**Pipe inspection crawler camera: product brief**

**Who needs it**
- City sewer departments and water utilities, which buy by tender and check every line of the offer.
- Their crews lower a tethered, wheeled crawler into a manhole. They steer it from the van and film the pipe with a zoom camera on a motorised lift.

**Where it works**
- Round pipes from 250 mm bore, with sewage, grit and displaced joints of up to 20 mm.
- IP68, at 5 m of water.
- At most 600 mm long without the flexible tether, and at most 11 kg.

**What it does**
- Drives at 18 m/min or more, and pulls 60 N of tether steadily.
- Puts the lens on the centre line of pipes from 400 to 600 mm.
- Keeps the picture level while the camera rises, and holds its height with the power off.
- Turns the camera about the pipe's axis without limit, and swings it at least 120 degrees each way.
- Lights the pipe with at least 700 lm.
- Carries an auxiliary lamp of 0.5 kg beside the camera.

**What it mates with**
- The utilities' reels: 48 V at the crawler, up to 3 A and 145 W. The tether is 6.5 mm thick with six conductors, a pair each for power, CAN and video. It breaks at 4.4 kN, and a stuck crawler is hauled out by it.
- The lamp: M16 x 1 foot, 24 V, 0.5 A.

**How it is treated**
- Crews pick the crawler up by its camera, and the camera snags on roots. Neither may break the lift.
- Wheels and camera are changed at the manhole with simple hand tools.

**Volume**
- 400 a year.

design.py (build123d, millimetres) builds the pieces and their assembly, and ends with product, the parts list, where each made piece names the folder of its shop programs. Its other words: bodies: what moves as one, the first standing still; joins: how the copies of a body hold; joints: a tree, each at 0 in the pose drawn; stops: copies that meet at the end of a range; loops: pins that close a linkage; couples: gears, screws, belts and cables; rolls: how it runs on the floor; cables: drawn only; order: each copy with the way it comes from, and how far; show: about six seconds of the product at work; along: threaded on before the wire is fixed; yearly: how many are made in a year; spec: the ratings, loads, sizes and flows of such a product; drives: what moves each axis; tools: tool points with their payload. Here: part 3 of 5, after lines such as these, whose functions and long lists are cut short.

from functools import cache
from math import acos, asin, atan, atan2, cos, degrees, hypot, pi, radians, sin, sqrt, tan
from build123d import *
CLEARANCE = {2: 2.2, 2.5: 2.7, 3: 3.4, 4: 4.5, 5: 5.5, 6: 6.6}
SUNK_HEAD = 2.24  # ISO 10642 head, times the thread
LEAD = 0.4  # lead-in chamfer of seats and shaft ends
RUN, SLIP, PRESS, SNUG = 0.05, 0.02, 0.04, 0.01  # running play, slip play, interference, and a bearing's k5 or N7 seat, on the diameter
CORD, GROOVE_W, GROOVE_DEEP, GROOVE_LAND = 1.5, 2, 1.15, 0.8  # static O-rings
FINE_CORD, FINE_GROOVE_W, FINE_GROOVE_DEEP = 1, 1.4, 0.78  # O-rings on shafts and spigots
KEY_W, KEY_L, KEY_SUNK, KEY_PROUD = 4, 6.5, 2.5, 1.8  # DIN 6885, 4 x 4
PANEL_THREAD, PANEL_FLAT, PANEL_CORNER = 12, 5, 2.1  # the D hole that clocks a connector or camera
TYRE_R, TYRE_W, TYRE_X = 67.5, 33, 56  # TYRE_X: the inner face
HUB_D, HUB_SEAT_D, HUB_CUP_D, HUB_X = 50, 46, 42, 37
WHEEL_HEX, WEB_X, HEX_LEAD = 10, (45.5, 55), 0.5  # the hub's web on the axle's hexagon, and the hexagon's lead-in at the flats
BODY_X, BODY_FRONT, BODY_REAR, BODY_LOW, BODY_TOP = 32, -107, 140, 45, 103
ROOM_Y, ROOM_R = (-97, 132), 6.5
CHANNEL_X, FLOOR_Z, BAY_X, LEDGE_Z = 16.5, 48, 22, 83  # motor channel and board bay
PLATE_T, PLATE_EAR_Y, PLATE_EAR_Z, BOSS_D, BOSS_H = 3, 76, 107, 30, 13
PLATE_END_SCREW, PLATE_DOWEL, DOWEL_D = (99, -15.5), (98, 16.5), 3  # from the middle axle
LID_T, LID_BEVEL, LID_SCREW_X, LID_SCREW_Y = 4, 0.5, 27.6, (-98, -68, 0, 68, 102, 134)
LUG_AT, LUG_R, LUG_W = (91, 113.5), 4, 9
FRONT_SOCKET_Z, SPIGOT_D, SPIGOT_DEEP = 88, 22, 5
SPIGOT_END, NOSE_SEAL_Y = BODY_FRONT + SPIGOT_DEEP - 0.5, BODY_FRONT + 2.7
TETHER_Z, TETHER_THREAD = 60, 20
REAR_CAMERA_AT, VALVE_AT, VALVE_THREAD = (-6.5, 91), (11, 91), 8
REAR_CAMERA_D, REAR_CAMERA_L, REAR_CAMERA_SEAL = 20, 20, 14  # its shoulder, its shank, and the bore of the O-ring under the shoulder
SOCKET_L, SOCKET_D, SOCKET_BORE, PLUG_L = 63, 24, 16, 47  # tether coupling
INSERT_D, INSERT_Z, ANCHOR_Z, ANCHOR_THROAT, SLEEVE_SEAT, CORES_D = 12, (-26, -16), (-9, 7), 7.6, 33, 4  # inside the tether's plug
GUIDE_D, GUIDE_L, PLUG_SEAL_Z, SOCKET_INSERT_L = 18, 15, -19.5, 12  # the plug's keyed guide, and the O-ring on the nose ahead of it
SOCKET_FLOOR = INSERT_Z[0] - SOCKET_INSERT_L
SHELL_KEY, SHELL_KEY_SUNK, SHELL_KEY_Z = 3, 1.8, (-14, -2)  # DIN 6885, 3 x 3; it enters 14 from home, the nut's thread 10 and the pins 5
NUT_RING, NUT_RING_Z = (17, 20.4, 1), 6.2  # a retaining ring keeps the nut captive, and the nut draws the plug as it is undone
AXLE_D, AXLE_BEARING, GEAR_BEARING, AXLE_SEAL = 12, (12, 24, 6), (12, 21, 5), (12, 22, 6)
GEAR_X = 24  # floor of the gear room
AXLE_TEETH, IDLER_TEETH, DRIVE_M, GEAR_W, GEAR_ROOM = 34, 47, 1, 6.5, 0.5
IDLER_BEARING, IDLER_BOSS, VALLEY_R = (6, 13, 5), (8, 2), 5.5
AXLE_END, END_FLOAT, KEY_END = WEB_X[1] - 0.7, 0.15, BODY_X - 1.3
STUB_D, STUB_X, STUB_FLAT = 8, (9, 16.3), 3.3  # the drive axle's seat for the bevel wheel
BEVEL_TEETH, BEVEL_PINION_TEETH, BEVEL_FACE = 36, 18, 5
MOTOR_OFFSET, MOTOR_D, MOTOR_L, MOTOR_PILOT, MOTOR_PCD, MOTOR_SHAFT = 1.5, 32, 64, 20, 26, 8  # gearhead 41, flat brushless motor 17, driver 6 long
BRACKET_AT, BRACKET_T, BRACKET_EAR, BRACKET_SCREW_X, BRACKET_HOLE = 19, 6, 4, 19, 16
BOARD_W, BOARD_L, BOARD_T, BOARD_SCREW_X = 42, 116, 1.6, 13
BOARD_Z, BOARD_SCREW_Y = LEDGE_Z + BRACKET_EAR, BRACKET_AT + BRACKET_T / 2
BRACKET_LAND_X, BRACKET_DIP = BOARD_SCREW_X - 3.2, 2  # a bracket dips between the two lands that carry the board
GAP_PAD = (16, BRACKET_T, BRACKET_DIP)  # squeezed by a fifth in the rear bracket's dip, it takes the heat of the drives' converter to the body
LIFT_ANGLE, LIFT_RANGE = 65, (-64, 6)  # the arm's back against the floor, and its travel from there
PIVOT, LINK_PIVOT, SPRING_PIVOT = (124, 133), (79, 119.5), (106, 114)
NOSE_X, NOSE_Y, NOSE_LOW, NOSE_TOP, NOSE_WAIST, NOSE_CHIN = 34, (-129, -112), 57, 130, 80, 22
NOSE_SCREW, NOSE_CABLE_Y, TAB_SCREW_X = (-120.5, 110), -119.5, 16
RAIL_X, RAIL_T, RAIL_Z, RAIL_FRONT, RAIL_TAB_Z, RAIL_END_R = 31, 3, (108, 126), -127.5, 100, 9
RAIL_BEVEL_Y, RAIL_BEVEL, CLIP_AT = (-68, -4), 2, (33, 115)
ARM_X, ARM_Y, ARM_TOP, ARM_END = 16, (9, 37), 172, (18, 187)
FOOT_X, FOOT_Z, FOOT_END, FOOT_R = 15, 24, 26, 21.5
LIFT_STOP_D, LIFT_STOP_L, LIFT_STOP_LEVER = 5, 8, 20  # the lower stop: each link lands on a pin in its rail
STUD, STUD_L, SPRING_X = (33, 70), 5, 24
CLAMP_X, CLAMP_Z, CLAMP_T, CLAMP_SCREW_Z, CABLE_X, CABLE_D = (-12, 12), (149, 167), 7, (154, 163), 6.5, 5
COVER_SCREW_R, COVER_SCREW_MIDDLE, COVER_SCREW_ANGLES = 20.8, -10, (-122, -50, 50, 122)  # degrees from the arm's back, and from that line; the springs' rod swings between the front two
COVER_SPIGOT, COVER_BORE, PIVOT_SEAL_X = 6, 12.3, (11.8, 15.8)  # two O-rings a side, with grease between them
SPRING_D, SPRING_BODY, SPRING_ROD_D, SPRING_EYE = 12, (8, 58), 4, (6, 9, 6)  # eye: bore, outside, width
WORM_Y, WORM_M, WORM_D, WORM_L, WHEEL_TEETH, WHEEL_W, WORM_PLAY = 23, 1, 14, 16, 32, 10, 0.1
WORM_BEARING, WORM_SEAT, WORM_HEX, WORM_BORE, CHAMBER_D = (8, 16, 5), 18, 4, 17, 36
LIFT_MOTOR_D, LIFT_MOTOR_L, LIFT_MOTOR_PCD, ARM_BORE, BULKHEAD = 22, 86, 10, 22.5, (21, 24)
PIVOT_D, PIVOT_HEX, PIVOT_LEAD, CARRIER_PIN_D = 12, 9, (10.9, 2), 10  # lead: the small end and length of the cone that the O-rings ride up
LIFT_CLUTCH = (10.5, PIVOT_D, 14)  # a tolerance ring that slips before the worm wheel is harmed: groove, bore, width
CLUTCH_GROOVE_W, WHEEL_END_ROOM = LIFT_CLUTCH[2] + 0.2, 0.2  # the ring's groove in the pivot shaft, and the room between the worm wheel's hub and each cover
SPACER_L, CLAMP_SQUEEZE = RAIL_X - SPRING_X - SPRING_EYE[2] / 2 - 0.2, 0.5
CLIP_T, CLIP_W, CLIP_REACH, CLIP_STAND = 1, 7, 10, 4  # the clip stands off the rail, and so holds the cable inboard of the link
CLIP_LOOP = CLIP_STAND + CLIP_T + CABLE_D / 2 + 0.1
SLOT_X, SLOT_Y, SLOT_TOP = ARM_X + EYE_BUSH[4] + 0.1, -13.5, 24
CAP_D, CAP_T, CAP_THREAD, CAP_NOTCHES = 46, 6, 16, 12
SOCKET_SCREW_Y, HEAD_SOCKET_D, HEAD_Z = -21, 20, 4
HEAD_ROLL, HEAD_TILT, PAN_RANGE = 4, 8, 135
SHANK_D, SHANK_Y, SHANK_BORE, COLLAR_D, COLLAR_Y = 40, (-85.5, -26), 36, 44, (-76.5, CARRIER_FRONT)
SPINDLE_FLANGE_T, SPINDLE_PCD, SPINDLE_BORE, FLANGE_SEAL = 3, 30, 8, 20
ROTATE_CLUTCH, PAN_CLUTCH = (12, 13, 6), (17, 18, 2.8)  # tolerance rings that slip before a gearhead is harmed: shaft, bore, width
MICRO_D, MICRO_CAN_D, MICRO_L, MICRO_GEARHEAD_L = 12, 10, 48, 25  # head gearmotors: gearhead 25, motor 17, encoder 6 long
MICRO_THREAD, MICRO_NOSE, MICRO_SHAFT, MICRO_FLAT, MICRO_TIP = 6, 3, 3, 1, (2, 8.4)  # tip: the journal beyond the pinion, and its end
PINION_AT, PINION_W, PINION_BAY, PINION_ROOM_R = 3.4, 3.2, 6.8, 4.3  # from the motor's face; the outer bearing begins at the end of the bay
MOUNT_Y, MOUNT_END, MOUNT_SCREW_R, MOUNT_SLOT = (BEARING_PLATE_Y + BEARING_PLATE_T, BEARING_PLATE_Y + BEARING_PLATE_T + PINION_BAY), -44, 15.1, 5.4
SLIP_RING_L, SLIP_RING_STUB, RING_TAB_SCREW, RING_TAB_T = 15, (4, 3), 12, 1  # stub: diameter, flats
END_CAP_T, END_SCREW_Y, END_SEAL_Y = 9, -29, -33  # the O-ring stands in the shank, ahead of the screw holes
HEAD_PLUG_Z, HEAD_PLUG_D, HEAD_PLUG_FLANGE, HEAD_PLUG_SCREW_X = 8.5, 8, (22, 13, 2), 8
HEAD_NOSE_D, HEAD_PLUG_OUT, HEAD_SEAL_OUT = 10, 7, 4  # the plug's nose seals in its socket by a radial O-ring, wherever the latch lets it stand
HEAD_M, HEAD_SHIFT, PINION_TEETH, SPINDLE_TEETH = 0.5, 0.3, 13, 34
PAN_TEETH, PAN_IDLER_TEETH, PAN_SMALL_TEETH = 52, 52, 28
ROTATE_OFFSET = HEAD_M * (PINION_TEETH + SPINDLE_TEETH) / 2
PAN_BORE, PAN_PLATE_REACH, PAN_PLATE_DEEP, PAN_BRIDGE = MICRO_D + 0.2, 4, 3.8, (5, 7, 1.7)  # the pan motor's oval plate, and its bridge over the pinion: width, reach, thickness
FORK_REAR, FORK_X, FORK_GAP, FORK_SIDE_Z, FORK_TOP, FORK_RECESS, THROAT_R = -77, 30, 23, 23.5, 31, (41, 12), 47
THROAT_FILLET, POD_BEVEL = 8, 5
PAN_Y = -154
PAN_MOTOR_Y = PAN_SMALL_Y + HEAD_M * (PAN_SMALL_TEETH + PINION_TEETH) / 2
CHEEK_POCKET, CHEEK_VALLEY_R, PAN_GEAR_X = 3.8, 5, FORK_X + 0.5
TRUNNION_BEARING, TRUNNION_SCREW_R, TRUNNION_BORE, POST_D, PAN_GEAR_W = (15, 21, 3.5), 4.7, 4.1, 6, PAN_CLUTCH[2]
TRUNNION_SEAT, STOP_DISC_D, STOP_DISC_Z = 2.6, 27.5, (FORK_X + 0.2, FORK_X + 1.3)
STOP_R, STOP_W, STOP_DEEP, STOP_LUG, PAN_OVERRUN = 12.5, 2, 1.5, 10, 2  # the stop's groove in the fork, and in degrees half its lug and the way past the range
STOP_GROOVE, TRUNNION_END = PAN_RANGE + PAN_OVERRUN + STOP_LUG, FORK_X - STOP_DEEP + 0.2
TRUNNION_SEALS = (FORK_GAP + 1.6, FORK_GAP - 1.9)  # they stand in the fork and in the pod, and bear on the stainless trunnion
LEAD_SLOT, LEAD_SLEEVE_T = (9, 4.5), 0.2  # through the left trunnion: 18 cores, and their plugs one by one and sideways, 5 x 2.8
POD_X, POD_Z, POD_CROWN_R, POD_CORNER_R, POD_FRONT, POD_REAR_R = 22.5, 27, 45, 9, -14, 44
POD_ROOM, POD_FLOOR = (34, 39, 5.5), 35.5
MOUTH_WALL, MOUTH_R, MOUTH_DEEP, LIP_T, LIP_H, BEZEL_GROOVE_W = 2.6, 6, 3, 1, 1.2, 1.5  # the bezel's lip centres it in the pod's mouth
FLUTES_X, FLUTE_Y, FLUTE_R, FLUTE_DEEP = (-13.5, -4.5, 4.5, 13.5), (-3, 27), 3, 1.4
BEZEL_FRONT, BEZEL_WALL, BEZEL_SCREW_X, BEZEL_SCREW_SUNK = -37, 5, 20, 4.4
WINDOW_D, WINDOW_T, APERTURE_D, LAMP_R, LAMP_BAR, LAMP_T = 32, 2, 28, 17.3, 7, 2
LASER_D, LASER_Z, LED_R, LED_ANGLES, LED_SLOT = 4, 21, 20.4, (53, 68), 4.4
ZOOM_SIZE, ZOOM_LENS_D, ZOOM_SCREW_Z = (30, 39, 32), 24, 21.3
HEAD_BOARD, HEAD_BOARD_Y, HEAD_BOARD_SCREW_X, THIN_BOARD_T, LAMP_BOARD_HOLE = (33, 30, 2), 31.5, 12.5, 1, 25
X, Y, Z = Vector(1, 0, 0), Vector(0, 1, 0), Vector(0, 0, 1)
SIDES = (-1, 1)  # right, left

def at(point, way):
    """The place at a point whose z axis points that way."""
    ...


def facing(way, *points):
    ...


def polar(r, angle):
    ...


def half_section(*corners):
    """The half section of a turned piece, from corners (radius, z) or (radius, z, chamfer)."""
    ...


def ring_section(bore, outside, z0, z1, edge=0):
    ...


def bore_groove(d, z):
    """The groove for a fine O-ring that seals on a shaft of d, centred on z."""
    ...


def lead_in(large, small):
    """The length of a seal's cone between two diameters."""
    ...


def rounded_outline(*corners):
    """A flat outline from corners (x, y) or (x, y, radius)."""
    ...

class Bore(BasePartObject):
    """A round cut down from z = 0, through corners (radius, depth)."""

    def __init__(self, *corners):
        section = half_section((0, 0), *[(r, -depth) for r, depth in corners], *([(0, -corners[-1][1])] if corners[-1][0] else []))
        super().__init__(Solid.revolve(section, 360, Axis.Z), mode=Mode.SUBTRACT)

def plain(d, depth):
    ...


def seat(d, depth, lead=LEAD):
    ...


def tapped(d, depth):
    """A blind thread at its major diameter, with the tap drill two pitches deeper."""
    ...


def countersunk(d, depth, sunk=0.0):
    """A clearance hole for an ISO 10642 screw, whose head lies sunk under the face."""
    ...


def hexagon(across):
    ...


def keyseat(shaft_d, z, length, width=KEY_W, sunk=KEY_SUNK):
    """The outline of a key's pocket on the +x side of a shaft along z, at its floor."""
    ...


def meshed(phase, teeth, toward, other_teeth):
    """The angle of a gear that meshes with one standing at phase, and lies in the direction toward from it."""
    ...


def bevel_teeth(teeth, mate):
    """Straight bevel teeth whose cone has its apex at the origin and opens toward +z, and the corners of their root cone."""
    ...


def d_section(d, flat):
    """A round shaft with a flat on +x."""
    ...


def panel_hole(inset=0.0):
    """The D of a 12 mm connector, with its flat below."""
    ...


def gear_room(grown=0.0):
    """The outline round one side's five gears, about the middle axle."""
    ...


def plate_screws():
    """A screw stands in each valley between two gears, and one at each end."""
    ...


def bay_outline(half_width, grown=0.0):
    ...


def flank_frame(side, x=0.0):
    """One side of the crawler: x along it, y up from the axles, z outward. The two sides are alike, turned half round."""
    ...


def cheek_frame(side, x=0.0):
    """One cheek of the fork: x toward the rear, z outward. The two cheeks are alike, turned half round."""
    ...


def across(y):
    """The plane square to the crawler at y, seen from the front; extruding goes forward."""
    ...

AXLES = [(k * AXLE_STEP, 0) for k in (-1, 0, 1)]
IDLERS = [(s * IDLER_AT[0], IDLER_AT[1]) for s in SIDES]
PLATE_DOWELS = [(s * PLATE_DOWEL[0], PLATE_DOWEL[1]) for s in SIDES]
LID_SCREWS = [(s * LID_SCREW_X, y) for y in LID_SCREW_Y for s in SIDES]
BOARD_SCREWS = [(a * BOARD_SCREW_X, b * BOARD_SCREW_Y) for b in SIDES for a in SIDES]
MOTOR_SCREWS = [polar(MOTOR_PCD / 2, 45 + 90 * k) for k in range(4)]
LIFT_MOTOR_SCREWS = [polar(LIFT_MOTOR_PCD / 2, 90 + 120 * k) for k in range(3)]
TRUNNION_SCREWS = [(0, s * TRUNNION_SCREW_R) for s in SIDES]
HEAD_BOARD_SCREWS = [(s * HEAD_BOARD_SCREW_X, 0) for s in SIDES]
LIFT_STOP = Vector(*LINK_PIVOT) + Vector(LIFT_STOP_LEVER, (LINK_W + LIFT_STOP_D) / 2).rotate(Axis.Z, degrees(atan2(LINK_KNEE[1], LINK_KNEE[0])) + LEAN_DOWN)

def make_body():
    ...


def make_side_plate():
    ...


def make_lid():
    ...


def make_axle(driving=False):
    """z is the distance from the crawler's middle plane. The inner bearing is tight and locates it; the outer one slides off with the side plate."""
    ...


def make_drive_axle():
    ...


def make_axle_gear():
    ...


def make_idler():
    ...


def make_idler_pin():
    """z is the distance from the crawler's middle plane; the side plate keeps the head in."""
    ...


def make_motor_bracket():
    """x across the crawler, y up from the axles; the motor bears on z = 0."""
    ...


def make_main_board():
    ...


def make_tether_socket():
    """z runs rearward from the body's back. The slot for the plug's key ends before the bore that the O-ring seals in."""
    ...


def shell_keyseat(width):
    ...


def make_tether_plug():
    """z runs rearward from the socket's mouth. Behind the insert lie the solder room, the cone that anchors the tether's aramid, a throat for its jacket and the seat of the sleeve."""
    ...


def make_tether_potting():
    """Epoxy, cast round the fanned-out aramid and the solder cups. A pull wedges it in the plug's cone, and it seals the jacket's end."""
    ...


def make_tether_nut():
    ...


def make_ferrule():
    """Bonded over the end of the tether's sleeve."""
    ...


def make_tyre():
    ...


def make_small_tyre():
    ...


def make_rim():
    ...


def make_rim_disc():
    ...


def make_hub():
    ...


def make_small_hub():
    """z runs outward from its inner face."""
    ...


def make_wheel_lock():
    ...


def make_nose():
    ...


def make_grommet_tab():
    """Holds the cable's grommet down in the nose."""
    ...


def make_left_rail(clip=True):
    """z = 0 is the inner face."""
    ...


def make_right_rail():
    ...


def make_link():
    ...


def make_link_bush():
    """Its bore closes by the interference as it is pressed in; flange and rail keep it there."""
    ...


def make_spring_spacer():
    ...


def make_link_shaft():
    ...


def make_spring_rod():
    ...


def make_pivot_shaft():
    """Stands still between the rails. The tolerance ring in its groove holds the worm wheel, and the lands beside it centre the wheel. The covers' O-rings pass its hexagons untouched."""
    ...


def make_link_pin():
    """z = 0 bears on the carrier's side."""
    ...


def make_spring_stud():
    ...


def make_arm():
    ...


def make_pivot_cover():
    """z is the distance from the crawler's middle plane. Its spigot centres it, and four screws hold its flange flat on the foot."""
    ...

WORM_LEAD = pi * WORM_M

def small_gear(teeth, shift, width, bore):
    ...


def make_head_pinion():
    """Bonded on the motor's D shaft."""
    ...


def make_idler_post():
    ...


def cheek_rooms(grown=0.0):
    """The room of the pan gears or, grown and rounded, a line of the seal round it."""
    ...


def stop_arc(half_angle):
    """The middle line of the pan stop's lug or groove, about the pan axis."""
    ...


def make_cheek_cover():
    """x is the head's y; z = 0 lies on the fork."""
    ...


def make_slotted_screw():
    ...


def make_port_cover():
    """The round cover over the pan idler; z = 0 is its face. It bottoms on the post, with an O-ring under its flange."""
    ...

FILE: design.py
def make_trunnion():
    """The left one, which passes the leads. z is the distance from the head's middle plane."""
    r, start = TRUNNION_BEARING[0] / 2, POD_X - TRUNNION_SEAT
    with BuildPart() as trunnion:
        revolve(half_section((0, start), (r - LEAD, start), (r, start + lead_in(2 * LEAD, 0)), (r, TRUNNION_END), (0, TRUNNION_END)), Axis.Z)
        with BuildSketch(Plane.XY.offset(TRUNNION_END)):
            SlotOverall(*LEAD_SLOT)
            with Locations(*TRUNNION_SCREWS):
                Circle(CLEARANCE[2] / 2)
        extrude(amount=start - TRUNNION_END, mode=Mode.SUBTRACT)
    return trunnion.part


def make_pan_stop():
    """A disc on the left trunnion's end. Its lug runs under it, in the fork's groove, so the leads over it never come near the stop."""
    r, (under, top) = TRUNNION_BEARING[0] / 2, STOP_DISC_Z
    with BuildPart() as stop:
        revolve(half_section((0, TRUNNION_END), (r - SLIP, TRUNNION_END), (r - SLIP, FORK_X), (r + 0.9, FORK_X), (r + 0.9, under), (STOP_DISC_D / 2, under), (STOP_DISC_D / 2, top, 0.3), (0, top)), Axis.Z)
        with BuildSketch(Plane.XY.offset(under)):
            SlotArc(stop_arc(STOP_LUG), STOP_W - 0.5)
        extrude(amount=TRUNNION_END - under)
        with BuildSketch(Plane.XY.offset(top)):
            SlotOverall(*LEAD_SLOT)
        extrude(amount=TRUNNION_END - top, mode=Mode.SUBTRACT)
        with Locations(*[(*p, top) for p in TRUNNION_SCREWS]):
            countersunk(2, top - TRUNNION_END)
    return stop.part


def make_pan_journal():
    """The right trunnion; the pan wheel drives its head through a tolerance ring. z is the distance from the head's middle plane."""
    r, head, bore, start, end = TRUNNION_BEARING[0] / 2, PAN_CLUTCH[0] / 2, TRUNNION_BORE / 2, POD_X - TRUNNION_SEAT, PAN_GEAR_X + PAN_GEAR_W
    shoulder = FORK_X + END_FLOAT  # it stands off its bearing, so the screws clamp the journal on the pod and not through the balls
    with BuildPart() as journal:
        revolve(half_section((bore, start), (r - LEAD, start), (r, start + lead_in(2 * LEAD, 0)), (r, shoulder), (head, shoulder), (head, end, 0.3), (bore, end)), Axis.Z)
        with Locations(*[(*p, end) for p in TRUNNION_SCREWS]):
            countersunk(2, end - start)
    return journal.part


def make_pan_wheel():
    return small_gear(PAN_TEETH, -HEAD_SHIFT, PAN_GEAR_W, PAN_CLUTCH[1])


def pod_outline(inset=0.0):
    """Flat sides, and a crowned top and bottom."""
    with BuildSketch() as outline:
        Rectangle(2 * (POD_X - inset), 3 * POD_Z)
        for s in SIDES:
            with Locations((0, s * (POD_CROWN_R - POD_Z))):
                Circle(POD_CROWN_R - inset, mode=Mode.INTERSECT)
        fillet([v for v in outline.vertices() if abs(v.Y) > 1], POD_CORNER_R - inset)
    return outline.sketch


def pod_mouth(inset=0.0):
    """The outline on which pod and bezel meet: as wide as the pod's room, and crowned like its outside."""
    with BuildSketch() as outline:
        Rectangle(POD_ROOM[0] - 2 * inset, 3 * POD_Z)
        for s in SIDES:
            with Locations((0, s * (POD_CROWN_R - POD_Z))):
                Circle(POD_CROWN_R - MOUTH_WALL - inset, mode=Mode.INTERSECT)
        fillet([v for v in outline.vertices() if abs(v.Y) > 1], MOUTH_R - inset)
    return outline.sketch


def flute_height(x):
    """The height of the centre of the flute at x."""
    return sqrt((POD_CROWN_R + FLUTE_R - FLUTE_DEEP) ** 2 - x**2) - POD_CROWN_R + POD_Z


def make_pod():
    with BuildPart() as pod:
        extrude(across(POD_FRONT) * pod_outline(), POD_REAR_R - POD_FRONT, dir=Y)
        revolve(Plane.YZ * ring_section(0, 2 * POD_REAR_R, -POD_X - 1, POD_X + 1, POD_BEVEL + 1), Axis.X, mode=Mode.INTERSECT)
        # cooling flutes, top and bottom
        length = FLUTE_Y[1] - FLUTE_Y[0]
        flute = Solid.revolve(rounded_outline((0, -length / 2 - FLUTE_R), (FLUTE_R, -length / 2 - FLUTE_R, FLUTE_R - 0.01), (FLUTE_R, length / 2 + FLUTE_R, FLUTE_R - 0.01), (0, length / 2 + FLUTE_R)).face(), 360, Axis.Y)
        with Locations(*[(x, sum(FLUTE_Y) / 2, s * flute_height(x)) for x in FLUTES_X for s in SIDES]):
            add(flute, mode=Mode.SUBTRACT)
        with BuildSketch(across(POD_FRONT)):
            RectangleRounded(*POD_ROOM)
        extrude(amount=POD_FLOOR - POD_FRONT, dir=Y, mode=Mode.SUBTRACT)
        extrude(across(POD_FRONT) * pod_mouth(), MOUTH_DEEP, dir=Y, mode=Mode.SUBTRACT)
        with facing(-Y, *[(s * BEZEL_SCREW_X, POD_FRONT, 0) for s in SIDES]):
            tapped(2, 4)
        with facing(-Y, *[(0, POD_FRONT + MOUTH_DEEP, s * ZOOM_SCREW_Z) for s in SIDES]):
            tapped(2, 5.2)
        for side in SIDES:
            with facing(side * X, (side * POD_X, 0, 0)):
                seat(TRUNNION_BEARING[0] + SLIP, TRUNNION_SEAT, 0.3)
                plain(TRUNNION_BORE, POD_X)
            with facing(side * X, *[(side * POD_X, 0, s * TRUNNION_SCREW_R) for s in SIDES]):
                plain(2, POD_X)
            revolve(at((0, 0, 0), side * X) * bore_groove(TRUNNION_BEARING[0], TRUNNION_SEALS[1]), Axis.X, mode=Mode.SUBTRACT)
        with BuildSketch(Plane.YZ):
            SlotOverall(*LEAD_SLOT)
        extrude(amount=POD_X, mode=Mode.SUBTRACT)
    return pod.part

def lamp_outline(inset=0.0):
    """One of the four lamp fields round the window."""
    with BuildSketch() as lamp:
        add(pod_outline(1.6 + inset))
        Circle(LAMP_R + inset, mode=Mode.SUBTRACT)
        with Locations((LAMP_BAR / 2 + inset, LAMP_BAR / 2 + inset + 1)):
            Rectangle(POD_Z, POD_Z, align=Align.MIN, mode=Mode.INTERSECT)
        fillet([v for v in lamp.vertices() if min(v.X, v.Y - 1) < LAMP_BAR / 2 + inset + 0.01], 1.6 - inset)
    return lamp.sketch


LAMP_TURNS = [Rot(0, 0, 0), Rot(0, 180, 0), Rot(0, 0, 180), Rot(180, 0, 0)]


def make_bezel():
    """It seats on the pod metal to metal, with an O-ring in a groove round its lip."""
    back, face = POD_FRONT, across(BEZEL_FRONT)
    with BuildPart() as bezel:
        extrude(face * pod_outline(), back - BEZEL_FRONT, dir=Y)
        chamfer(bezel.edges().group_by(Axis.Y)[0], 0.7)
        extrude(across(back) * pod_mouth(RUN), LIP_H, dir=Y)
        chamfer(bezel.edges().group_by(Axis.Y)[-1], 0.3)
        extrude(across(back) * (pod_mouth(RUN - BEZEL_GROOVE_W) - pod_mouth(RUN)), FINE_GROOVE_DEEP, dir=-Y, mode=Mode.SUBTRACT)
        extrude(across(BEZEL_FRONT + BEZEL_WALL) * pod_mouth(LIP_T), back + LIP_H - BEZEL_FRONT, dir=Y, mode=Mode.SUBTRACT)
        for turn in LAMP_TURNS:
            extrude(face * turn * lamp_outline(), LAMP_T, dir=Y, mode=Mode.SUBTRACT)
            extrude(face * turn * lamp_opening(), BEZEL_WALL, dir=Y, mode=Mode.SUBTRACT)
        with facing(-Y, (0, BEZEL_FRONT, 0)):
            seat(WINDOW_D + 0.1, WINDOW_T + 0.5, 0.3)
            plain(APERTURE_D, BEZEL_WALL)
        with facing(-Y, *[(0, BEZEL_FRONT, s * LASER_Z) for s in SIDES]):
            plain(LASER_D + 0.1, BEZEL_WALL)
        with facing(-Y, *[(s * BEZEL_SCREW_X, BEZEL_FRONT, 0) for s in SIDES]):
            plain(4.1, BEZEL_SCREW_SUNK)
            plain(CLEARANCE[2], back - BEZEL_FRONT)
    return bezel.part


def lamp_opening():
    """The arc of two LEDs behind one lamp field."""
    with BuildSketch() as opening:
        SlotArc(Edge.make_three_point_arc(*[polar(LED_R, a) for a in (LED_ANGLES[0] - 3, sum(LED_ANGLES) / 2, LED_ANGLES[1] + 3)]), LED_SLOT)
    return opening.sketch


def make_lamp_lens():
    with BuildPart() as lens:
        extrude(lamp_outline(0.2), LAMP_T, dir=Z)
    return lens.part


def make_lamp_board():
    with BuildPart() as board:
        with BuildSketch():
            add(pod_mouth(LIP_T + 0.3))
            Circle(LAMP_BOARD_HOLE / 2, mode=Mode.SUBTRACT)
            with Locations(*[(0, s * (LASER_Z + 3)) for s in SIDES]):
                SlotCenterToCenter(6, LASER_D + 0.8, rotation=90, mode=Mode.SUBTRACT)
        extrude(amount=THIN_BOARD_T)
    return board.part


def make_head_board():
    with BuildPart() as board:
        with BuildSketch():
            RectangleRounded(*HEAD_BOARD)
            with Locations(*HEAD_BOARD_SCREWS):
                Circle(CLEARANCE[2] / 2, mode=Mode.SUBTRACT)
        extrude(amount=THIN_BOARD_T)
    return board.part


# ================================================================ bought parts
def turned_part(*corners):
    with BuildPart() as part:
        revolve(half_section(*corners), Axis.Z)
    return part.part


def shank_corners(d, length):
    return [(0, -length), (d / 2, -length, 0.1 * d)]


def with_socket(screw, key, top, depth):
    with BuildPart() as part:
        add(screw)
        extrude(Pos(0, 0, top) * hexagon(key), -depth, mode=Mode.SUBTRACT)
    return part.part


@cache
def cap_screw(d, length):
    """ISO 4762."""
    head, key = {2: (3.8, 1.5), 2.5: (4.5, 2), 4: (7, 3)}[d]
    return with_socket(turned_part(*shank_corners(d, length), (d / 2, 0), (head / 2, 0), (head / 2, d, 0.08 * d), (0, d)), key, d, 0.55 * d)


@cache
def button_screw(d, length):
    """ISO 7380."""
    head, key = {3: (5.7, 2), 4: (7.6, 2.5), 6: (10.5, 4)}[d]
    high = 0.55 * d
    with BuildPart() as screw:
        with BuildSketch(Plane.XZ):
            with BuildLine():
                Polyline((0.65 * key, high), (0, high), (0, -length), (0.4 * d, -length), (d / 2, 0.1 * d - length), (d / 2, 0), (head / 2, 0), (head / 2, 0.15 * high))
                RadiusArc((head / 2, 0.15 * high), (0.65 * key, high), -0.65 * head)
            make_face()
        revolve(axis=Axis.Z)
    return with_socket(screw.part, key, high, 0.6 * high)


@cache
def sunk_screw(d, length):
    """ISO 10642."""
    head = SUNK_HEAD * d / 2
    return with_socket(turned_part(*shank_corners(d, length), (d / 2, d / 2 - head), (head, 0), (0, 0)), {2: 1.3, 2.5: 1.5, 3: 2, 4: 2.5, 6: 4}[d], 0, 0.42 * d)


def make_set_screw():
    return with_socket(turned_part(*shank_corners(3, 4), (1.5, 0), (0, 0)), 1.5, 0, 1.5)


@cache
def ring(bore, outside, length, edge=0):
    with BuildPart() as part:
        revolve(ring_section(bore, outside, 0, length, edge), Axis.Z)
    return part.part


def retaining_ring(bore, outside, thick):
    with BuildPart() as part:
        revolve(ring_section(bore, outside, 0, thick), Axis.Z, 345)
    return part.part


def inner_ring(size):
    return ring(size[0], size[0] + 0.32 * (size[1] - size[0]), size[2], 0.15)


def outer_ring(size):
    return ring(size[0] + 0.32 * (size[1] - size[0]) + 0.5, size[1], size[2], 0.3)


def lip_seal(size):
    """Two sprung lips back to back: one holds the water out, the other the gas in. They are drawn a little into their shaft, and the rubber case into its bore."""
    r, outside, width = size[0] / 2, size[1] / 2 + 0.1, size[2]
    half = [(r - 0.1, 1), (r + 0.5, 0.4), (r + 1.4, 0.4), (r + 1.4, width / 2 - 0.5), (outside - 1, width / 2 - 0.5), (outside - 1, 0), (outside, 0, 0.3)]
    return turned_part((r + 0.5, width / 2), *half, *[(c[0], width - c[1], *c[2:]) for c in half[::-1]])


@cache
def o_ring(bore, cord):
    with BuildPart() as part:
        Torus((bore + cord) / 2, cord / 2)
    return part.part


def laid_o_ring(outline, cord=CORD):
    """An O-ring as it lies in a groove that follows the outline."""
    path = outline.face().outer_wire()
    with BuildPart() as part:
        with BuildSketch(Plane(origin=path @ 0, z_dir=path % 0)):
            Circle(cord / 2)
        sweep(path=path)
    return part.part


@cache
def flanged_bush(size):
    r, outside, length, flange = size[0] / 2, size[1] / 2, size[2], size[3] / 2
    return turned_part((r, -length), (outside, -length, 0.3), (outside, 0), (flange, 0), (flange, size[4]), (r, size[4], 0.3))


def parallel_key(length):
    with BuildPart() as key:
        extrude(keyseat(2 * KEY_SUNK, 0, length), KEY_W, dir=X)
    return key.part


def make_shell_key():
    with BuildPart() as key:
        extrude(shell_keyseat(SHELL_KEY), SHELL_KEY, dir=X)
    return key.part


def tolerance_ring(size):
    """A corrugated strip, squeezed between shaft and bore; it is drawn as a plain ring"""
    return ring(size[0] - PRESS, size[1] + PRESS, size[2])


def make_lift_clutch():
    """A tolerance ring whose open ends let it spring over the pivot shaft into its groove; its waves are not drawn"""
    groove, bore, width = LIFT_CLUTCH
    return retaining_ring(groove - PRESS, bore + PRESS, width)


def make_axle_key():
    """Round at z = 0 and square at its other end."""
    length = KEY_L + KEY_W / 2
    with BuildPart() as key:
        add(Pos(0, 0, -length / 2) * parallel_key(length))
        split(bisect_by=Plane.XY.offset(-KEY_L))
    return key.part


def worm_gap(z):
    """The gap that the worm rolls into its wheel at the height z, on +x."""
    pitch_r, slope, rise = WORM_M * WHEEL_TEETH / 2, tan(radians(20)), WORM_LEAD / 2 / pi
    deepest, highest, flanks = sqrt((WORM_D / 2 + 1.25 * WORM_M) ** 2 - z**2), WORM_D / 2 - 1.5 * WORM_M, []
    for way in SIDES:
        flanks.append([])
        for u in (deepest, (deepest + highest) / 2, highest):  # from the worm's axis
            r = hypot(u, z)
            flank = way * (WORM_LEAD / 4 + WORM_PLAY / 4 - (r - WORM_D / 2) * slope) + rise * atan2(z, u)
            contact = (u - WORM_D / 2) / (way * slope * u / r + rise * z / r**2)
            flanks[-1].append(Vector(WORM_Y - u, contact, z).rotate(Axis.Z, degrees((flank - contact) / pitch_r)))
    floor = [Vector(*polar(WORM_Y - deepest, degrees(atan2(flank[0].Y, flank[0].X))), z) for flank in flanks]
    return Wire([*[Edge.make_three_point_arc(*flank) for flank in flanks], *Wire.make_polygon([flanks[0][0], *floor, flanks[1][0]], close=False).edges(), Edge.make_line(flanks[0][2], flanks[1][2])])


def make_worm_wheel():
    """Throated: its teeth wrap round the worm and bear along lines, with 270 MPa at the rated torque. A tooth stands on +x."""
    hub, half = FOOT_X - COVER_SPIGOT - WHEEL_END_ROOM, WHEEL_W / 2
    gap = Solid.make_loft([worm_gap(k * (half + 0.1) / 2) for k in range(-2, 3)])
    with BuildPart() as wheel:
        revolve(ring_section(0, WORM_M * (WHEEL_TEETH + 3), -half, half), Axis.Z)
        Torus(WORM_Y, WORM_D / 2 - WORM_M, mode=Mode.SUBTRACT)
        with PolarLocations(0, WHEEL_TEETH, 180 / WHEEL_TEETH):
            add(gap, mode=Mode.SUBTRACT)
        revolve(ring_section(0, PIVOT_D + 10, -hub, hub, LEAD), Axis.Z)
        # the tolerance ring's waves ride in over a cone at either mouth
        with Locations(*[at(side * hub * Z, side * Z) for side in SIDES]):
            Bore((PIVOT_D / 2 + LEAD, 0), (PIVOT_D / 2, lead_in(2 * LEAD, 0)), (PIVOT_D / 2, hub))
    return wheel.part


def gearmotor(d, length, gearhead, pilot, pilot_length, shaft_d, holes=(), thread=0):
    """The face is z = 0 and the motor stands on it, with its encoder at the far end."""
    r = d / 2
    with BuildPart() as motor:
        revolve(half_section((shaft_d / 2 + 0.05, 2), (shaft_d / 2 + 0.05, -pilot_length), (pilot / 2, -pilot_length, 0.2), (pilot / 2, 0), (r, 0), (r, gearhead), (r - 0.4, gearhead), (r - 0.4, 0.88 * length),
                             (r - 1, 0.88 * length), (r - 1, length, 0.5), (0, length), (0, 2)), Axis.Z)
        if holes:
            with facing(-Z, *[(x, y, 0) for x, y in holes]):
                plain(thread, 5)
    return motor.part


def make_drive_motor():
    return gearmotor(MOTOR_D, MOTOR_L, 41, MOTOR_PILOT, 1.5, MOTOR_SHAFT, MOTOR_SCREWS, 3)


def make_drive_motor_shaft():
    with BuildPart() as shaft:
        revolve(ring_section(0, MOTOR_SHAFT, -2, 2), Axis.Z)
        extrude(Pos(0, 0, -2) * d_section(MOTOR_SHAFT, MOTOR_SHAFT / 2 - 0.5), -9)
    return shaft.part


def make_lift_motor():
    return gearmotor(LIFT_MOTOR_D, LIFT_MOTOR_L, 28, 5.4, 1.5, 4.6, LIFT_MOTOR_SCREWS, 2)


def make_lift_motor_shaft():
    drop = BULKHEAD[1] - WORM_SEAT
    with BuildPart() as shaft:
        revolve(ring_section(0, 4.6, 0.3 - drop, 2), Axis.Z)
        extrude(Pos(0, 0, 0.3 - drop) * hexagon(WORM_HEX), -4.8)
    return shaft.part


def make_head_motor():
    """The face is z = 0, with the threaded nose under it; the motor and its encoder stand on the gearhead."""
    r, can, hole, nose = MICRO_D / 2, MICRO_CAN_D / 2, MICRO_SHAFT / 2 + 0.05, MICRO_THREAD / 2
    return turned_part((0, 2), (hole, 2), (hole, -MICRO_NOSE), (nose, -MICRO_NOSE, 0.2), (nose, 0), (r, 0), (r, MICRO_GEARHEAD_L, 0.3), (can, MICRO_GEARHEAD_L), (can, MICRO_L, 0.5), (0, MICRO_L))


def make_head_motor_shaft():
    with BuildPart() as shaft:
        revolve(ring_section(0, MICRO_SHAFT, -PINION_AT, 2), Axis.Z)
        extrude(Pos(0, 0, -PINION_AT) * d_section(MICRO_SHAFT, MICRO_FLAT), -PINION_W)
        revolve(ring_section(0, MICRO_TIP[0] - PRESS, -MICRO_TIP[1], 0, 0.2), Axis.Z)
    return shaft.part


def make_bevel_wheel():
    teeth, small, large = bevel_teeth(BEVEL_TEETH, BEVEL_PINION_TEETH)
    back = STUB_X[1] - MOTOR_OFFSET
    with BuildPart() as wheel:
        revolve(half_section((0, small[1]), small, large, (large[0] - 0.5, large[1] + 0.8), (7.5, large[1] + 0.8), (7.5, back), (0, back)), Axis.Z)
        add(teeth)
        extrude(d_section(STUB_D, STUB_FLAT + SLIP), back, dir=Z, mode=Mode.SUBTRACT)
        with facing(X, (7.5, 0, back - 2.2)):
            plain(3, 7.5)
    return wheel.part


def make_bevel_pinion():
    teeth, small, large = bevel_teeth(BEVEL_PINION_TEETH, BEVEL_TEETH)
    back = BRACKET_AT + BRACKET_T - 2
    with BuildPart() as pinion:
        revolve(half_section((0, small[1]), small, large, (7, large[1] + 0.6), (7, back), (0, back)), Axis.Z)
        add(teeth)
        extrude(d_section(MOTOR_SHAFT + RUN, (MOTOR_SHAFT + RUN) / 2 - 0.5), back, dir=Z, mode=Mode.SUBTRACT)
    return pinion.part


def spring_end(way):
    """The eye of a gas spring about the x axis, with its neck along z."""
    bore, outside, width = SPRING_EYE
    with BuildPart() as end:
        Cylinder(outside / 2, width, rotation=(0, 90, 0))
        with Locations((0, 0, way * 5.5)):
            Cylinder(2.8, 5)
        Cylinder(bore / 2, width, rotation=(0, 90, 0), mode=Mode.SUBTRACT)
    return end.part


def make_spring_cylinder():
    r, top, bottom = SPRING_D / 2, -SPRING_BODY[0], -SPRING_BODY[1]
    with BuildPart() as cylinder:
        add(spring_end(-1))
        revolve(half_section((0, top), (r, top, 1), (r, bottom, 0.8), (SPRING_ROD_D / 2 + 0.03, bottom), (SPRING_ROD_D / 2 + 0.03, top - 4), (0, top - 4)), Axis.Z)
    return cylinder.part


def make_spring_plunger():
    with BuildPart() as plunger:
        add(spring_end(1))
        revolve(ring_section(0, SPRING_ROD_D, 8, 58), Axis.Z)
    return plunger.part


def make_body_socket():
    """z = 0 bears on the floor of the spigot's bore; the flat of its thread clocks it."""
    with BuildPart() as socket:
        revolve(half_section((0, 0), (7.5, 0), (7.5, 2), (5, 2), (5, 6.5), (3.55, 6.5), (3.55, 2), (0, 2)), Axis.Z)
        extrude(panel_hole(), 9, dir=-Z)
    return socket.part


def make_panel_nut():
    with BuildPart() as nut:
        extrude(hexagon(15), 3)
        Hole(PANEL_THREAD / 2)
    return nut.part


def make_nose_plug():
    """z = 0 bears on the shoulder in the nose, and the flat of its shank clocks it."""
    with BuildPart() as plug:
        revolve(half_section((0, 0), (7.5, 0), (7.5, -2.5), (3.5, -2.5), (3.5, -6.5, 0.5), (0, -6.5)), Axis.Z)
        extrude(panel_hole(0.03), 5, dir=Z)
    return plug.part


def make_socket_insert():
    return turned_part((0, 0), (SOCKET_BORE / 2 - 0.03, 0, 0.5), (SOCKET_BORE / 2 - 0.03, SOCKET_INSERT_L), (3.55, SOCKET_INSERT_L), (3.55, 6), (0, 6))


def make_plug_insert():
    return turned_part((0, -5), (3.5, -5, 0.5), (3.5, 0), (5.97, 0), (5.97, 10, 0.5), (0, 10))


def make_rear_camera():
    """z = 0 bears on the body's back, and the flat of its thread clocks it."""
    r = REAR_CAMERA_D / 2
    with BuildPart() as camera:
        revolve(half_section((0, 0), (r, 0), (r, 7, 1), (7.5, 7), (7.5, 6.4), (4, 6.4), (4, 7), (3, 7), (3, 6), (0, 6)), Axis.Z)
        extrude(panel_hole(), REAR_CAMERA_L, dir=-Z)
    return camera.part


def make_fill_valve():
    r = VALVE_THREAD / 2
    return turned_part((0, -10), (r, -10, 0.5), (r, 0), (6, 0), (6, 3), (4, 3), (4, 4), (5, 4), (5, 12, 1), (0, 12))


def make_head_valve():
    return with_socket(turned_part(*shank_corners(5, 7), (2.5, 0), (0, 0)), 2.5, 0, 2)


def make_gap_pad():
    with BuildPart() as pad:
        Box(*GAP_PAD, align=(Align.CENTER, Align.CENTER, Align.MIN))
    return pad.part


def make_locating_coil():
    with BuildPart() as coil:
        Box(22, 24, 8, align=(Align.CENTER, Align.CENTER, Align.MIN))
        chamfer(coil.edges().group_by(Axis.Z)[-1], 1)
    return coil.part


def make_grommet():
    """Its shank is squeezed in the nose's 10 mm bore."""
    return turned_part((0, -4), (5.3, -4, 0.6), (5.3, 0), (3.8, 0), (3.8, 1), (7, 1), (7, 5, 1), (0, 5))


def make_lead_sleeve():
    """It lines the slot through pod, left trunnion and stop disc, and stands a little proud at both ends."""
    with BuildPart() as sleeve:
        with BuildSketch(Plane.XY.offset(POD_ROOM[0] / 2 - LEAD_SLEEVE_T)):
            SlotOverall(*[size - RUN for size in LEAD_SLOT])
            SlotOverall(*[size - RUN - 2 * LEAD_SLEEVE_T for size in LEAD_SLOT], mode=Mode.SUBTRACT)
        extrude(amount=STOP_DISC_Z[1] - POD_ROOM[0] / 2 + 2 * LEAD_SLEEVE_T)
    return sleeve.part


def make_core_clip():
    """It is stuck on at z = 0, and the cores run through it along x."""
    with BuildPart() as clip:
        with BuildSketch(Plane.YZ):
            with Locations((0, 1.75)):
                RectangleRounded(5.4, 3.5, 0.5)
                Rectangle(4, 2.1, mode=Mode.SUBTRACT)
            with Locations((0, 3)):
                Rectangle(0.4, 2, mode=Mode.SUBTRACT)
        extrude(amount=1.5, both=True)
    return clip.part


def make_cable_clip():
    """Its boss stands on z = 0 round the screw, and the cable runs along x."""
    loop = CABLE_D / 2 + 0.1
    with BuildPart() as clip:
        with BuildSketch(Plane.YZ):
            with Locations((-CLIP_W / 2, CLIP_STAND)):
                Rectangle(CLIP_W / 2 + CLIP_REACH, CLIP_T, align=Align.MIN)
            with Locations((CLIP_REACH, CLIP_LOOP)):
                Circle(loop + CLIP_T)
                Circle(loop, mode=Mode.SUBTRACT)
        extrude(amount=CLIP_W / 2, both=True)
        revolve(ring_section(0, CLIP_W - 1, 0, CLIP_STAND), Axis.Z)
        with Locations((0, 0, CLIP_STAND + CLIP_T)):
            plain(3.2, CLIP_STAND + CLIP_T)
    return clip.part


def make_head_socket():
    """z is the carrier's y, and -y is up. The ends of two screws lie in the notch across its underside, and so hold and clock it."""
    r, bore, mouth = HEAD_SOCKET_D / 2 - 0.03, HEAD_NOSE_D / 2, SHANK_Y[1]
    floor = mouth + HEAD_PLUG_OUT + 0.5
    with BuildPart() as socket:
        revolve(half_section((bore + 0.6, mouth), (r, mouth, 0.5), (r, SLOT_Y - 1), (0, SLOT_Y - 1), (0, floor), (bore, floor), (bore, mouth + lead_in(1.2, 0))), Axis.Z)
        with facing(X, (HEAD_SOCKET_D / 2, HEAD_PLUG_Z, SOCKET_SCREW_Y)):
            plain(4 + RUN, HEAD_SOCKET_D)
    return socket.part


def make_head_plug():
    """z = 0 is the face of its flange."""
    length, width, thick = HEAD_PLUG_FLANGE
    with BuildPart() as plug:
        revolve(ring_section(0, HEAD_PLUG_D, -END_CAP_T, 0, 0.5), Axis.Z)
        revolve(half_section((0, 0), (HEAD_NOSE_D / 2 - RUN, 0), (HEAD_NOSE_D / 2 - RUN, HEAD_PLUG_OUT, 0.5), (0, HEAD_PLUG_OUT)), Axis.Z)
        revolve(ring_section(HEAD_NOSE_D - 2 * GROOVE_DEEP, HEAD_NOSE_D, HEAD_SEAL_OUT - GROOVE_W / 2, HEAD_SEAL_OUT + GROOVE_W / 2), Axis.Z, mode=Mode.SUBTRACT)
        with BuildSketch():
            SlotOverall(length, width)
        extrude(amount=-thick)
        with Locations(*[(s * HEAD_PLUG_SCREW_X, 0) for s in SIDES]):
            countersunk(2, thick)
    return plug.part


def make_lamp_socket():
    r = CAP_THREAD / 2
    return turned_part((0, 0), (r, 0, 0.4), (r, 3.5), (5, 3.5), (5, 2), (0, 2))


def make_slip_ring():
    """z = 0 is its rear end. The flat lets the gas pass from the shank to fork and pod."""
    with BuildPart() as housing:
        extrude(d_section(SPINDLE_BORE - 0.04, SPINDLE_BORE / 2 - 0.6), SLIP_RING_L, dir=-Z)
        plain(SLIP_RING_STUB[0] + 0.1, 4)
    return housing.part


def make_slip_ring_rotor():
    d, flats = SLIP_RING_STUB
    with BuildPart() as rotor:
        revolve(ring_section(0, d, -4, 3), Axis.Z)
        with Locations(*[(s * (flats + d) / 2, 0, 0.2) for s in SIDES]):
            Box(d, d, d, align=(Align.CENTER, Align.CENTER, Align.MIN), mode=Mode.SUBTRACT)
    return rotor.part


def make_zoom_block():
    """z points to the window, from the pod's front face."""
    width, length, height = ZOOM_SIZE
    lens = POD_FRONT - BEZEL_FRONT - BEZEL_WALL
    with BuildPart() as block:
        Box(width, height, length, align=(Align.CENTER, Align.CENTER, Align.MAX))
        chamfer(block.edges().filter_by(Axis.Z), 2)
        with BuildSketch(Plane.XY.offset(-MOUTH_DEEP)):
            SlotCenterToCenter(2 * ZOOM_SCREW_Z - 3.4, 8, rotation=90)
            with Locations(*[(0, s * ZOOM_SCREW_Z) for s in SIDES]):
                Circle(CLEARANCE[2] / 2, mode=Mode.SUBTRACT)
        extrude(amount=1.5)
        # two posts on its back take the head board
        with facing(-Z, *[(*p, POD_FRONT - HEAD_BOARD_Y) for p in HEAD_BOARD_SCREWS]):
            Cylinder(2, HEAD_BOARD_Y - POD_FRONT - length, align=(Align.CENTER, Align.CENTER, Align.MAX))
            plain(2, 5)
        revolve(half_section((0, 0), (ZOOM_LENS_D / 2, 0), (ZOOM_LENS_D / 2, lens + 1.5), (ZOOM_LENS_D / 2 - 2, lens + 1.5), (ZOOM_LENS_D / 2 - 4, lens - 0.5), (0, lens + 0.5)), Axis.Z)
    return block.part


# ================================================================ where things stand
def spot(frame, *point):
    return (frame * Pos(*point)).position


def way(frame, *direction):
    return spot(frame, *direction) - frame.position


FLANK = {s: flank_frame(s).location for s in SIDES}
DRIVE_PHASE = 90  # the drive axles' flats face up
IDLER_TOWARD = [degrees(atan2(y, x)) for x, y in IDLERS]
IDLER_PHASE = [meshed(DRIVE_PHASE, AXLE_TEETH, toward, IDLER_TEETH) for toward in IDLER_TOWARD]
END_PHASE = [meshed(phase, IDLER_TEETH, -toward, AXLE_TEETH) for phase, toward in zip(IDLER_PHASE, IDLER_TOWARD)]
END_AXLE = [FLANK[s] * Pos(*AXLES[2 * k]) * Rot(0, 0, END_PHASE[k]) for s in SIDES for k in (0, 1)]
DRIVE_AXLE = [FLANK[s] * Rot(0, 0, DRIVE_PHASE) for s in SIDES]
AXLE = END_AXLE + DRIVE_AXLE
IDLER = [FLANK[s] * Pos(*IDLERS[k]) * Rot(0, 0, IDLER_PHASE[k]) for s in SIDES for k in (0, 1)]
BEVEL_APEX = [FLANK[s] * Plane(origin=(0, 0, MOTOR_OFFSET), x_dir=(0, 0, 1), z_dir=(1, 0, 0)).location for s in SIDES]
MOTOR_SHAFT_AT = [apex * Rot(0, 0, 180 / BEVEL_PINION_TEETH) for apex in BEVEL_APEX]
BRACKET = [FLANK[s] * Plane(origin=(BRACKET_AT + BRACKET_T, 0, 0), x_dir=(0, 0, 1), z_dir=(-1, 0, 0)).location for s in SIDES]
TETHER_SOCKET = at((0, BODY_REAR, TETHER_Z), Y)
TETHER_PLUG = TETHER_SOCKET * Pos(0, 0, SOCKET_L)
REAR_CAMERA = Plane(origin=(REAR_CAMERA_AT[0], BODY_REAR, REAR_CAMERA_AT[1]), x_dir=-X, z_dir=Y).location
SLEEVE_END, SLEEVE_WAY = Vector(-56, 376, 97), Vector(-0.3, 0.22, 1).normalized()
COIL_Y = 112

LEAN = Rot(90 - LIFT_ANGLE, 0, 0)
SIDEWAYS = Plane.YZ.location
ARM = Pos(0, *PIVOT) * LEAN
LINK = Pos(0, *LINK_PIVOT) * LEAN
PIVOT_SHAFT = Pos(0, *PIVOT) * SIDEWAYS
COVER = [ARM * Rot(COVER_SCREW_MIDDLE, 0, 0) * cheek_frame(s).location for s in SIDES]
WORM = ARM * Pos(0, WORM_Y) * Rot(0, 0, (90 - LIFT_ANGLE) * WHEEL_TEETH - 90)
CARRIER = Pos(spot(ARM, 0, *ARM_END))
SPRING_LINE = spot(ARM, 0, *STUD) - Vector(0, *SPRING_PIVOT)
SPRING_LEAN = Rot(degrees(atan2(-SPRING_LINE.Y, SPRING_LINE.Z)), 0, 0)
CLIP = Plane(origin=(RAIL_X, *CLIP_AT), x_dir=(0, -1, 0), z_dir=(-1, 0, 0)).location

LENGTHWISE = Rot(-90, 0, 0)
HEAD = CARRIER * Pos(0, 0, HEAD_Z)
SHANK = HEAD * LENGTHWISE
HEAD_PLUG = SHANK * Pos(0, -HEAD_PLUG_Z, 0)
FORK = HEAD * Rot(0, -HEAD_ROLL, 0)
SPINDLE = FORK * LENGTHWISE
POD = FORK * Pos(0, PAN_Y, 0) * Rot(HEAD_TILT, 0, 0)
CHEEK = {s: FORK * cheek_frame(s).location for s in SIDES}
TRUNNION = {s: CHEEK[s] * Pos(PAN_Y, 0) * Rot(0, 0, s * HEAD_TILT) for s in SIDES}
PAN_IDLER_PHASE = meshed(-HEAD_TILT, PAN_TEETH, 0, PAN_IDLER_TEETH)
PAN_SMALL_PHASE = meshed(PAN_IDLER_PHASE, PAN_IDLER_TEETH, 0, PAN_SMALL_TEETH)
HEAD_MOTOR = [SHANK * Pos(0, ROTATE_OFFSET, MOUNT_Y[1]) * Rot(0, 0, meshed(-HEAD_ROLL, SPINDLE_TEETH, 90, PINION_TEETH)),
              CHEEK[-1] * Pos(PAN_MOTOR_Y, 0, FORK_X - PAN_PLATE_DEEP) * Rot(0, 0, meshed(PAN_SMALL_PHASE, PAN_SMALL_TEETH, 0, PINION_TEETH)) * Rot(180, 0, 0)]
BEZEL_FACE = POD * across(BEZEL_FRONT).location
POD_FACE = POD * across(POD_FRONT).location
HEAD_BOARD_SEAT = POD * across(HEAD_BOARD_Y + THIN_BOARD_T).location
SPINDLE_FLOOR = FORK_REAR - FORK_RECESS[1]
SEAL_LIFT = CORD / 2 - GROOVE_DEEP  # an O-ring's middle, from the face that holds its groove


def up(z):
    return Pos(0, 0, z)


def both_sides(x, y, z, frame=Pos(), inward=False):
    """A place on the right and one on the left, each with z pointing outward."""
    return [frame * at((s * x, y, z), (-s if inward else s) * X) for s in SIDES]


if __name__ == "__main__":
    side_plate, axle, drive_axle, axle_gear, key = make_side_plate(), make_axle(), make_drive_axle(), make_axle_gear(), make_axle_key()
    idler, idler_pin, bracket, bevel_wheel, bevel_pinion = make_idler(), make_idler_pin(), make_motor_bracket(), make_bevel_wheel(), make_bevel_pinion()
    drive_motor, drive_motor_shaft, set_screw, axle_seal, panel_nut = make_drive_motor(), make_drive_motor_shaft(), make_set_screw(), lip_seal(AXLE_SEAL), make_panel_nut()
    tyre_piece, rim, rim_disc, hub, small_tyre, small_hub, wheel_lock = make_tyre(), make_rim(), make_rim_disc(), make_hub(), make_small_tyre(), make_small_hub(), make_wheel_lock()
    link, link_pin, stud, pivot_cover, cylinder, plunger = make_link(), make_link_pin(), make_spring_stud(), make_pivot_cover(), make_spring_cylinder(), make_spring_plunger()
    spacer, link_bush, head_motor, head_motor_shaft, pinion = make_spring_spacer(), make_link_bush(), make_head_motor(), make_head_motor_shaft(), make_head_pinion()
    cheek_cover, port_cover, post, slotted_screw, lamp_lens = make_cheek_cover(), make_port_cover(), make_idler_post(), make_slotted_screw(), make_lamp_lens()
    groove = GROOVE_LAND + GROOVE_W / 2
    plate_seal, lid_seal, cheek_seal = laid_o_ring(gear_room(groove)), laid_o_ring(bay_outline(BAY_X, groove)), laid_o_ring(cheek_rooms(groove))
    axle_bearings, gear_bearings = ([a * up(z) for a in AXLE] for z in (BODY_X, GEAR_X - GEAR_BEARING[2]))
    idler_bearings = [i * up(GEAR_X + IDLER_BOSS[1]) for i in IDLER]
    pan_bearings = [TRUNNION[s] * up(FORK_X - TRUNNION_BEARING[2]) for s in SIDES]
    rail_face = RAIL_X + RAIL_T

    assembly = Compound(children=[
        Pos(0, 0, 0) * make_body(),  # Body-1
        *[FLANK[s] * up(BODY_X) * side_plate for s in SIDES],  # Side plate

        *[FLANK[s] * up(BODY_X + SEAL_LIFT) * plate_seal for s in SIDES],  # Plate seal
        *[FLANK[s] * Pos(*p, BODY_X - 5) * ring(0, DOWEL_D, 8, 0.3) for s in SIDES for p in PLATE_DOWELS],  # Plate dowel
        *[FLANK[s] * Pos(*p, BODY_X + PLATE_T) * sunk_screw(3, 8) for s in SIDES for p in plate_screws()],  # Plate screw
        up(BODY_TOP) * make_lid(),  # Lid-1
        up(BODY_TOP + SEAL_LIFT) * lid_seal,  # Lid seal-1
        *[Pos(*p, BODY_TOP + LID_T) * sunk_screw(3, 10) for p in LID_SCREWS],  # Lid screw
        *[a * axle for a in END_AXLE],  # Axle
        *[a * drive_axle for a in DRIVE_AXLE],  # Drive axle
        *[a * up(GEAR_X + GEAR_ROOM) * axle_gear for a in AXLE],  # Axle gear
        *[a * Pos(AXLE_D / 2 - KEY_SUNK, 0, KEY_END) * key for a in AXLE],  # Axle key
        *[b * inner_ring(GEAR_BEARING) for b in gear_bearings],  # Gear bearing inner ring
        *[b * outer_ring(GEAR_BEARING) for b in gear_bearings],  # Gear bearing outer ring
        *[b * inner_ring(AXLE_BEARING) for b in axle_bearings],  # Axle bearing inner ring
        *[b * outer_ring(AXLE_BEARING) for b in axle_bearings],  # Axle bearing outer ring
        *[a * up(BODY_X + BOSS_H - AXLE_SEAL[2]) * axle_seal for a in AXLE],  # Axle seal
        *[i * up(GEAR_X + GEAR_ROOM) * idler for i in IDLER],  # Idler
        *[i * idler_pin for i in IDLER],  # Idler pin
        *[b * inner_ring(IDLER_BEARING) for b in idler_bearings],  # Idler bearing inner ring
        *[b * outer_ring(IDLER_BEARING) for b in idler_bearings],  # Idler bearing outer ring
        *[a * up(MOTOR_OFFSET) * bevel_wheel for a in DRIVE_AXLE],  # Bevel wheel
        *[a * at((STUB_FLAT + 4, 0, STUB_X[1] - 2.2), X) * set_screw for a in DRIVE_AXLE],  # Bevel set screw
        *[b * bevel_pinion for b in MOTOR_SHAFT_AT],  # Bevel pinion
        *[b * up(BRACKET_AT + BRACKET_T) * drive_motor for b in BEVEL_APEX],  # Drive motor
        *[b * up(BRACKET_AT + BRACKET_T) * drive_motor_shaft for b in MOTOR_SHAFT_AT],  # Drive motor shaft
        *[b * bracket for b in BRACKET],  # Motor bracket
        *[b * Pos(MOTOR_OFFSET + x, y, BRACKET_T) * sunk_screw(3, 10) for b in BRACKET for x, y in MOTOR_SCREWS],  # Motor screw
        *[Pos(a * BRACKET_SCREW_X, b * BOARD_SCREW_Y, BOARD_Z) * cap_screw(2.5, 10) for b in SIDES for a in SIDES],  # Bracket screw
        Pos(0, BOARD_SCREW_Y, BOARD_Z - BRACKET_DIP) * make_gap_pad(),  # Gap pad-1
        up(BOARD_Z) * make_main_board(),  # Main board-1
        *[Pos(*p, BOARD_Z + BOARD_T) * cap_screw(2.5, 6) for p in BOARD_SCREWS],  # Board screw
        across(BODY_FRONT + SPIGOT_DEEP).location * Pos(0, FRONT_SOCKET_Z) * make_body_socket(),  # Body socket-1
        across(ROOM_Y[0] + 3).location * Pos(0, FRONT_SOCKET_Z) * panel_nut,  # Socket nut-1
        at((0, NOSE_SEAL_Y, FRONT_SOCKET_Z), -Y) * o_ring(20.5, FINE_CORD),  # Nose seal-1
        REAR_CAMERA * make_rear_camera(),  # Rear camera-1
        REAR_CAMERA * up(SEAL_LIFT) * o_ring(REAR_CAMERA_SEAL, CORD),  # Camera seal-1
        REAR_CAMERA * up(ROOM_Y[1] - 3 - BODY_REAR) * panel_nut,  # Camera nut-1
        at((VALVE_AT[0], BODY_REAR, VALVE_AT[1]), Y) * make_fill_valve(),  # Fill valve-1
        Pos(0, COIL_Y, FLOOR_Z) * make_locating_coil(),  # Locating coil-1
        TETHER_SOCKET * make_tether_socket(),  # Tether socket-1
        TETHER_SOCKET * up(-SEAL_LIFT) * o_ring(22, CORD),  # Socket seal-1
        TETHER_PLUG * up(SOCKET_FLOOR) * make_socket_insert(),  # Socket insert-1
        TETHER_PLUG * make_tether_plug(),  # Tether plug-1
        TETHER_PLUG * up(INSERT_Z[0]) * make_plug_insert(),  # Plug insert-1
        TETHER_PLUG * make_tether_potting(),  # Tether potting-1
        TETHER_PLUG * up(PLUG_SEAL_Z) * o_ring(14.5, FINE_CORD),  # Plug seal-1
        TETHER_PLUG * make_shell_key(),  # Shell key-1
        TETHER_PLUG * make_tether_nut(),  # Tether nut-1
        TETHER_PLUG * up(NUT_RING_Z) * retaining_ring(*NUT_RING),  # Nut ring-1
        at(SLEEVE_END, SLEEVE_WAY) * make_ferrule(),  # Ferrule-1

        *[a * up(TYRE_X) * tyre_piece for a in END_AXLE],  # Tyre
        *[a * up(TYRE_X) * rim for a in END_AXLE],  # Rim
        *[a * up(TYRE_X) * rim_disc for a in END_AXLE],  # Rim disc
        *[a * up(TYRE_X) * hub for a in END_AXLE],  # Hub
        *[a * up(HUB_X) * small_tyre for a in DRIVE_AXLE],  # Small tyre
        *[a * up(HUB_X) * small_hub for a in DRIVE_AXLE],  # Small hub
        # each wave washer stands 1 high when free and is pressed to 0.7; it is drawn flat
        *[a * up(AXLE_END) * ring(5.3, 10, 0.5) for a in AXLE],  # Lock spring
        *[a * up(WEB_X[1]) * wheel_lock for a in AXLE],  # Wheel lock

        Pos(0, 0, 0) * make_nose(),  # Nose-1
        across(NOSE_Y[1] + 1).location * Pos(0, FRONT_SOCKET_Z) * make_nose_plug(),  # Nose plug-1
        Pos(0, NOSE_CABLE_Y, NOSE_TOP) * make_grommet(),  # Grommet-1
        Pos(TAB_SCREW_X, NOSE_CABLE_Y, NOSE_TOP) * make_grommet_tab(),  # Grommet tab-1
        Pos(TAB_SCREW_X, NOSE_CABLE_Y, NOSE_TOP + 1) * button_screw(3, 6),  # Tab screw-1
        Plane(origin=(-RAIL_X, 0, 0), x_dir=-Y, z_dir=-X).location * make_right_rail(),  # Right rail-1
        Pos(RAIL_X, 0, 0) * SIDEWAYS * make_left_rail(),  # Left rail-1
        *[p * ring(0, LIFT_STOP_D, LIFT_STOP_L, 0.3) for p in both_sides(rail_face - LIFT_STOP_L, LIFT_STOP.X, LIFT_STOP.Y)],  # Lift stop
        *[p * button_screw(6, 12) for p in both_sides(rail_face, *NOSE_SCREW)],  # Nose screw
        *[p * cap_screw(4, 10) for p in both_sides(rail_face, *LUG_AT)],  # Lug screw
        *[p * button_screw(3, 8) for p in both_sides(rail_face, *SPRING_PIVOT)],  # Spring rod screw
        *[p * button_screw(4, 8) for p in both_sides(rail_face, *LINK_PIVOT)],  # Link shaft screw
        *[p * ring(4.3, 12, 1) for p in both_sides(rail_face, *PIVOT)],  # Pivot washer
        *[p * button_screw(4, 8) for p in both_sides(rail_face + 1, *PIVOT)],  # Pivot screw
        CLIP * make_cable_clip(),  # Cable clip-1
        CLIP * up(CLIP_STAND + CLIP_T) * button_screw(3, 8),  # Clip screw-1
        Pos(0, *LINK_PIVOT) * SIDEWAYS * make_link_shaft(),  # Link shaft-1
        Pos(0, *SPRING_PIVOT) * SIDEWAYS * make_spring_rod(),  # Spring rod-1
        *[p * spacer for p in both_sides(RAIL_X - SPACER_L, *SPRING_PIVOT)],  # Spring spacer
        PIVOT_SHAFT * make_pivot_shaft(),  # Pivot shaft-1
        PIVOT_SHAFT * up(-LIFT_CLUTCH[2] / 2) * make_lift_clutch(),  # Lift clutch-1
        PIVOT_SHAFT * make_worm_wheel(),  # Worm wheel-1
        ARM * make_arm(),  # Arm-1
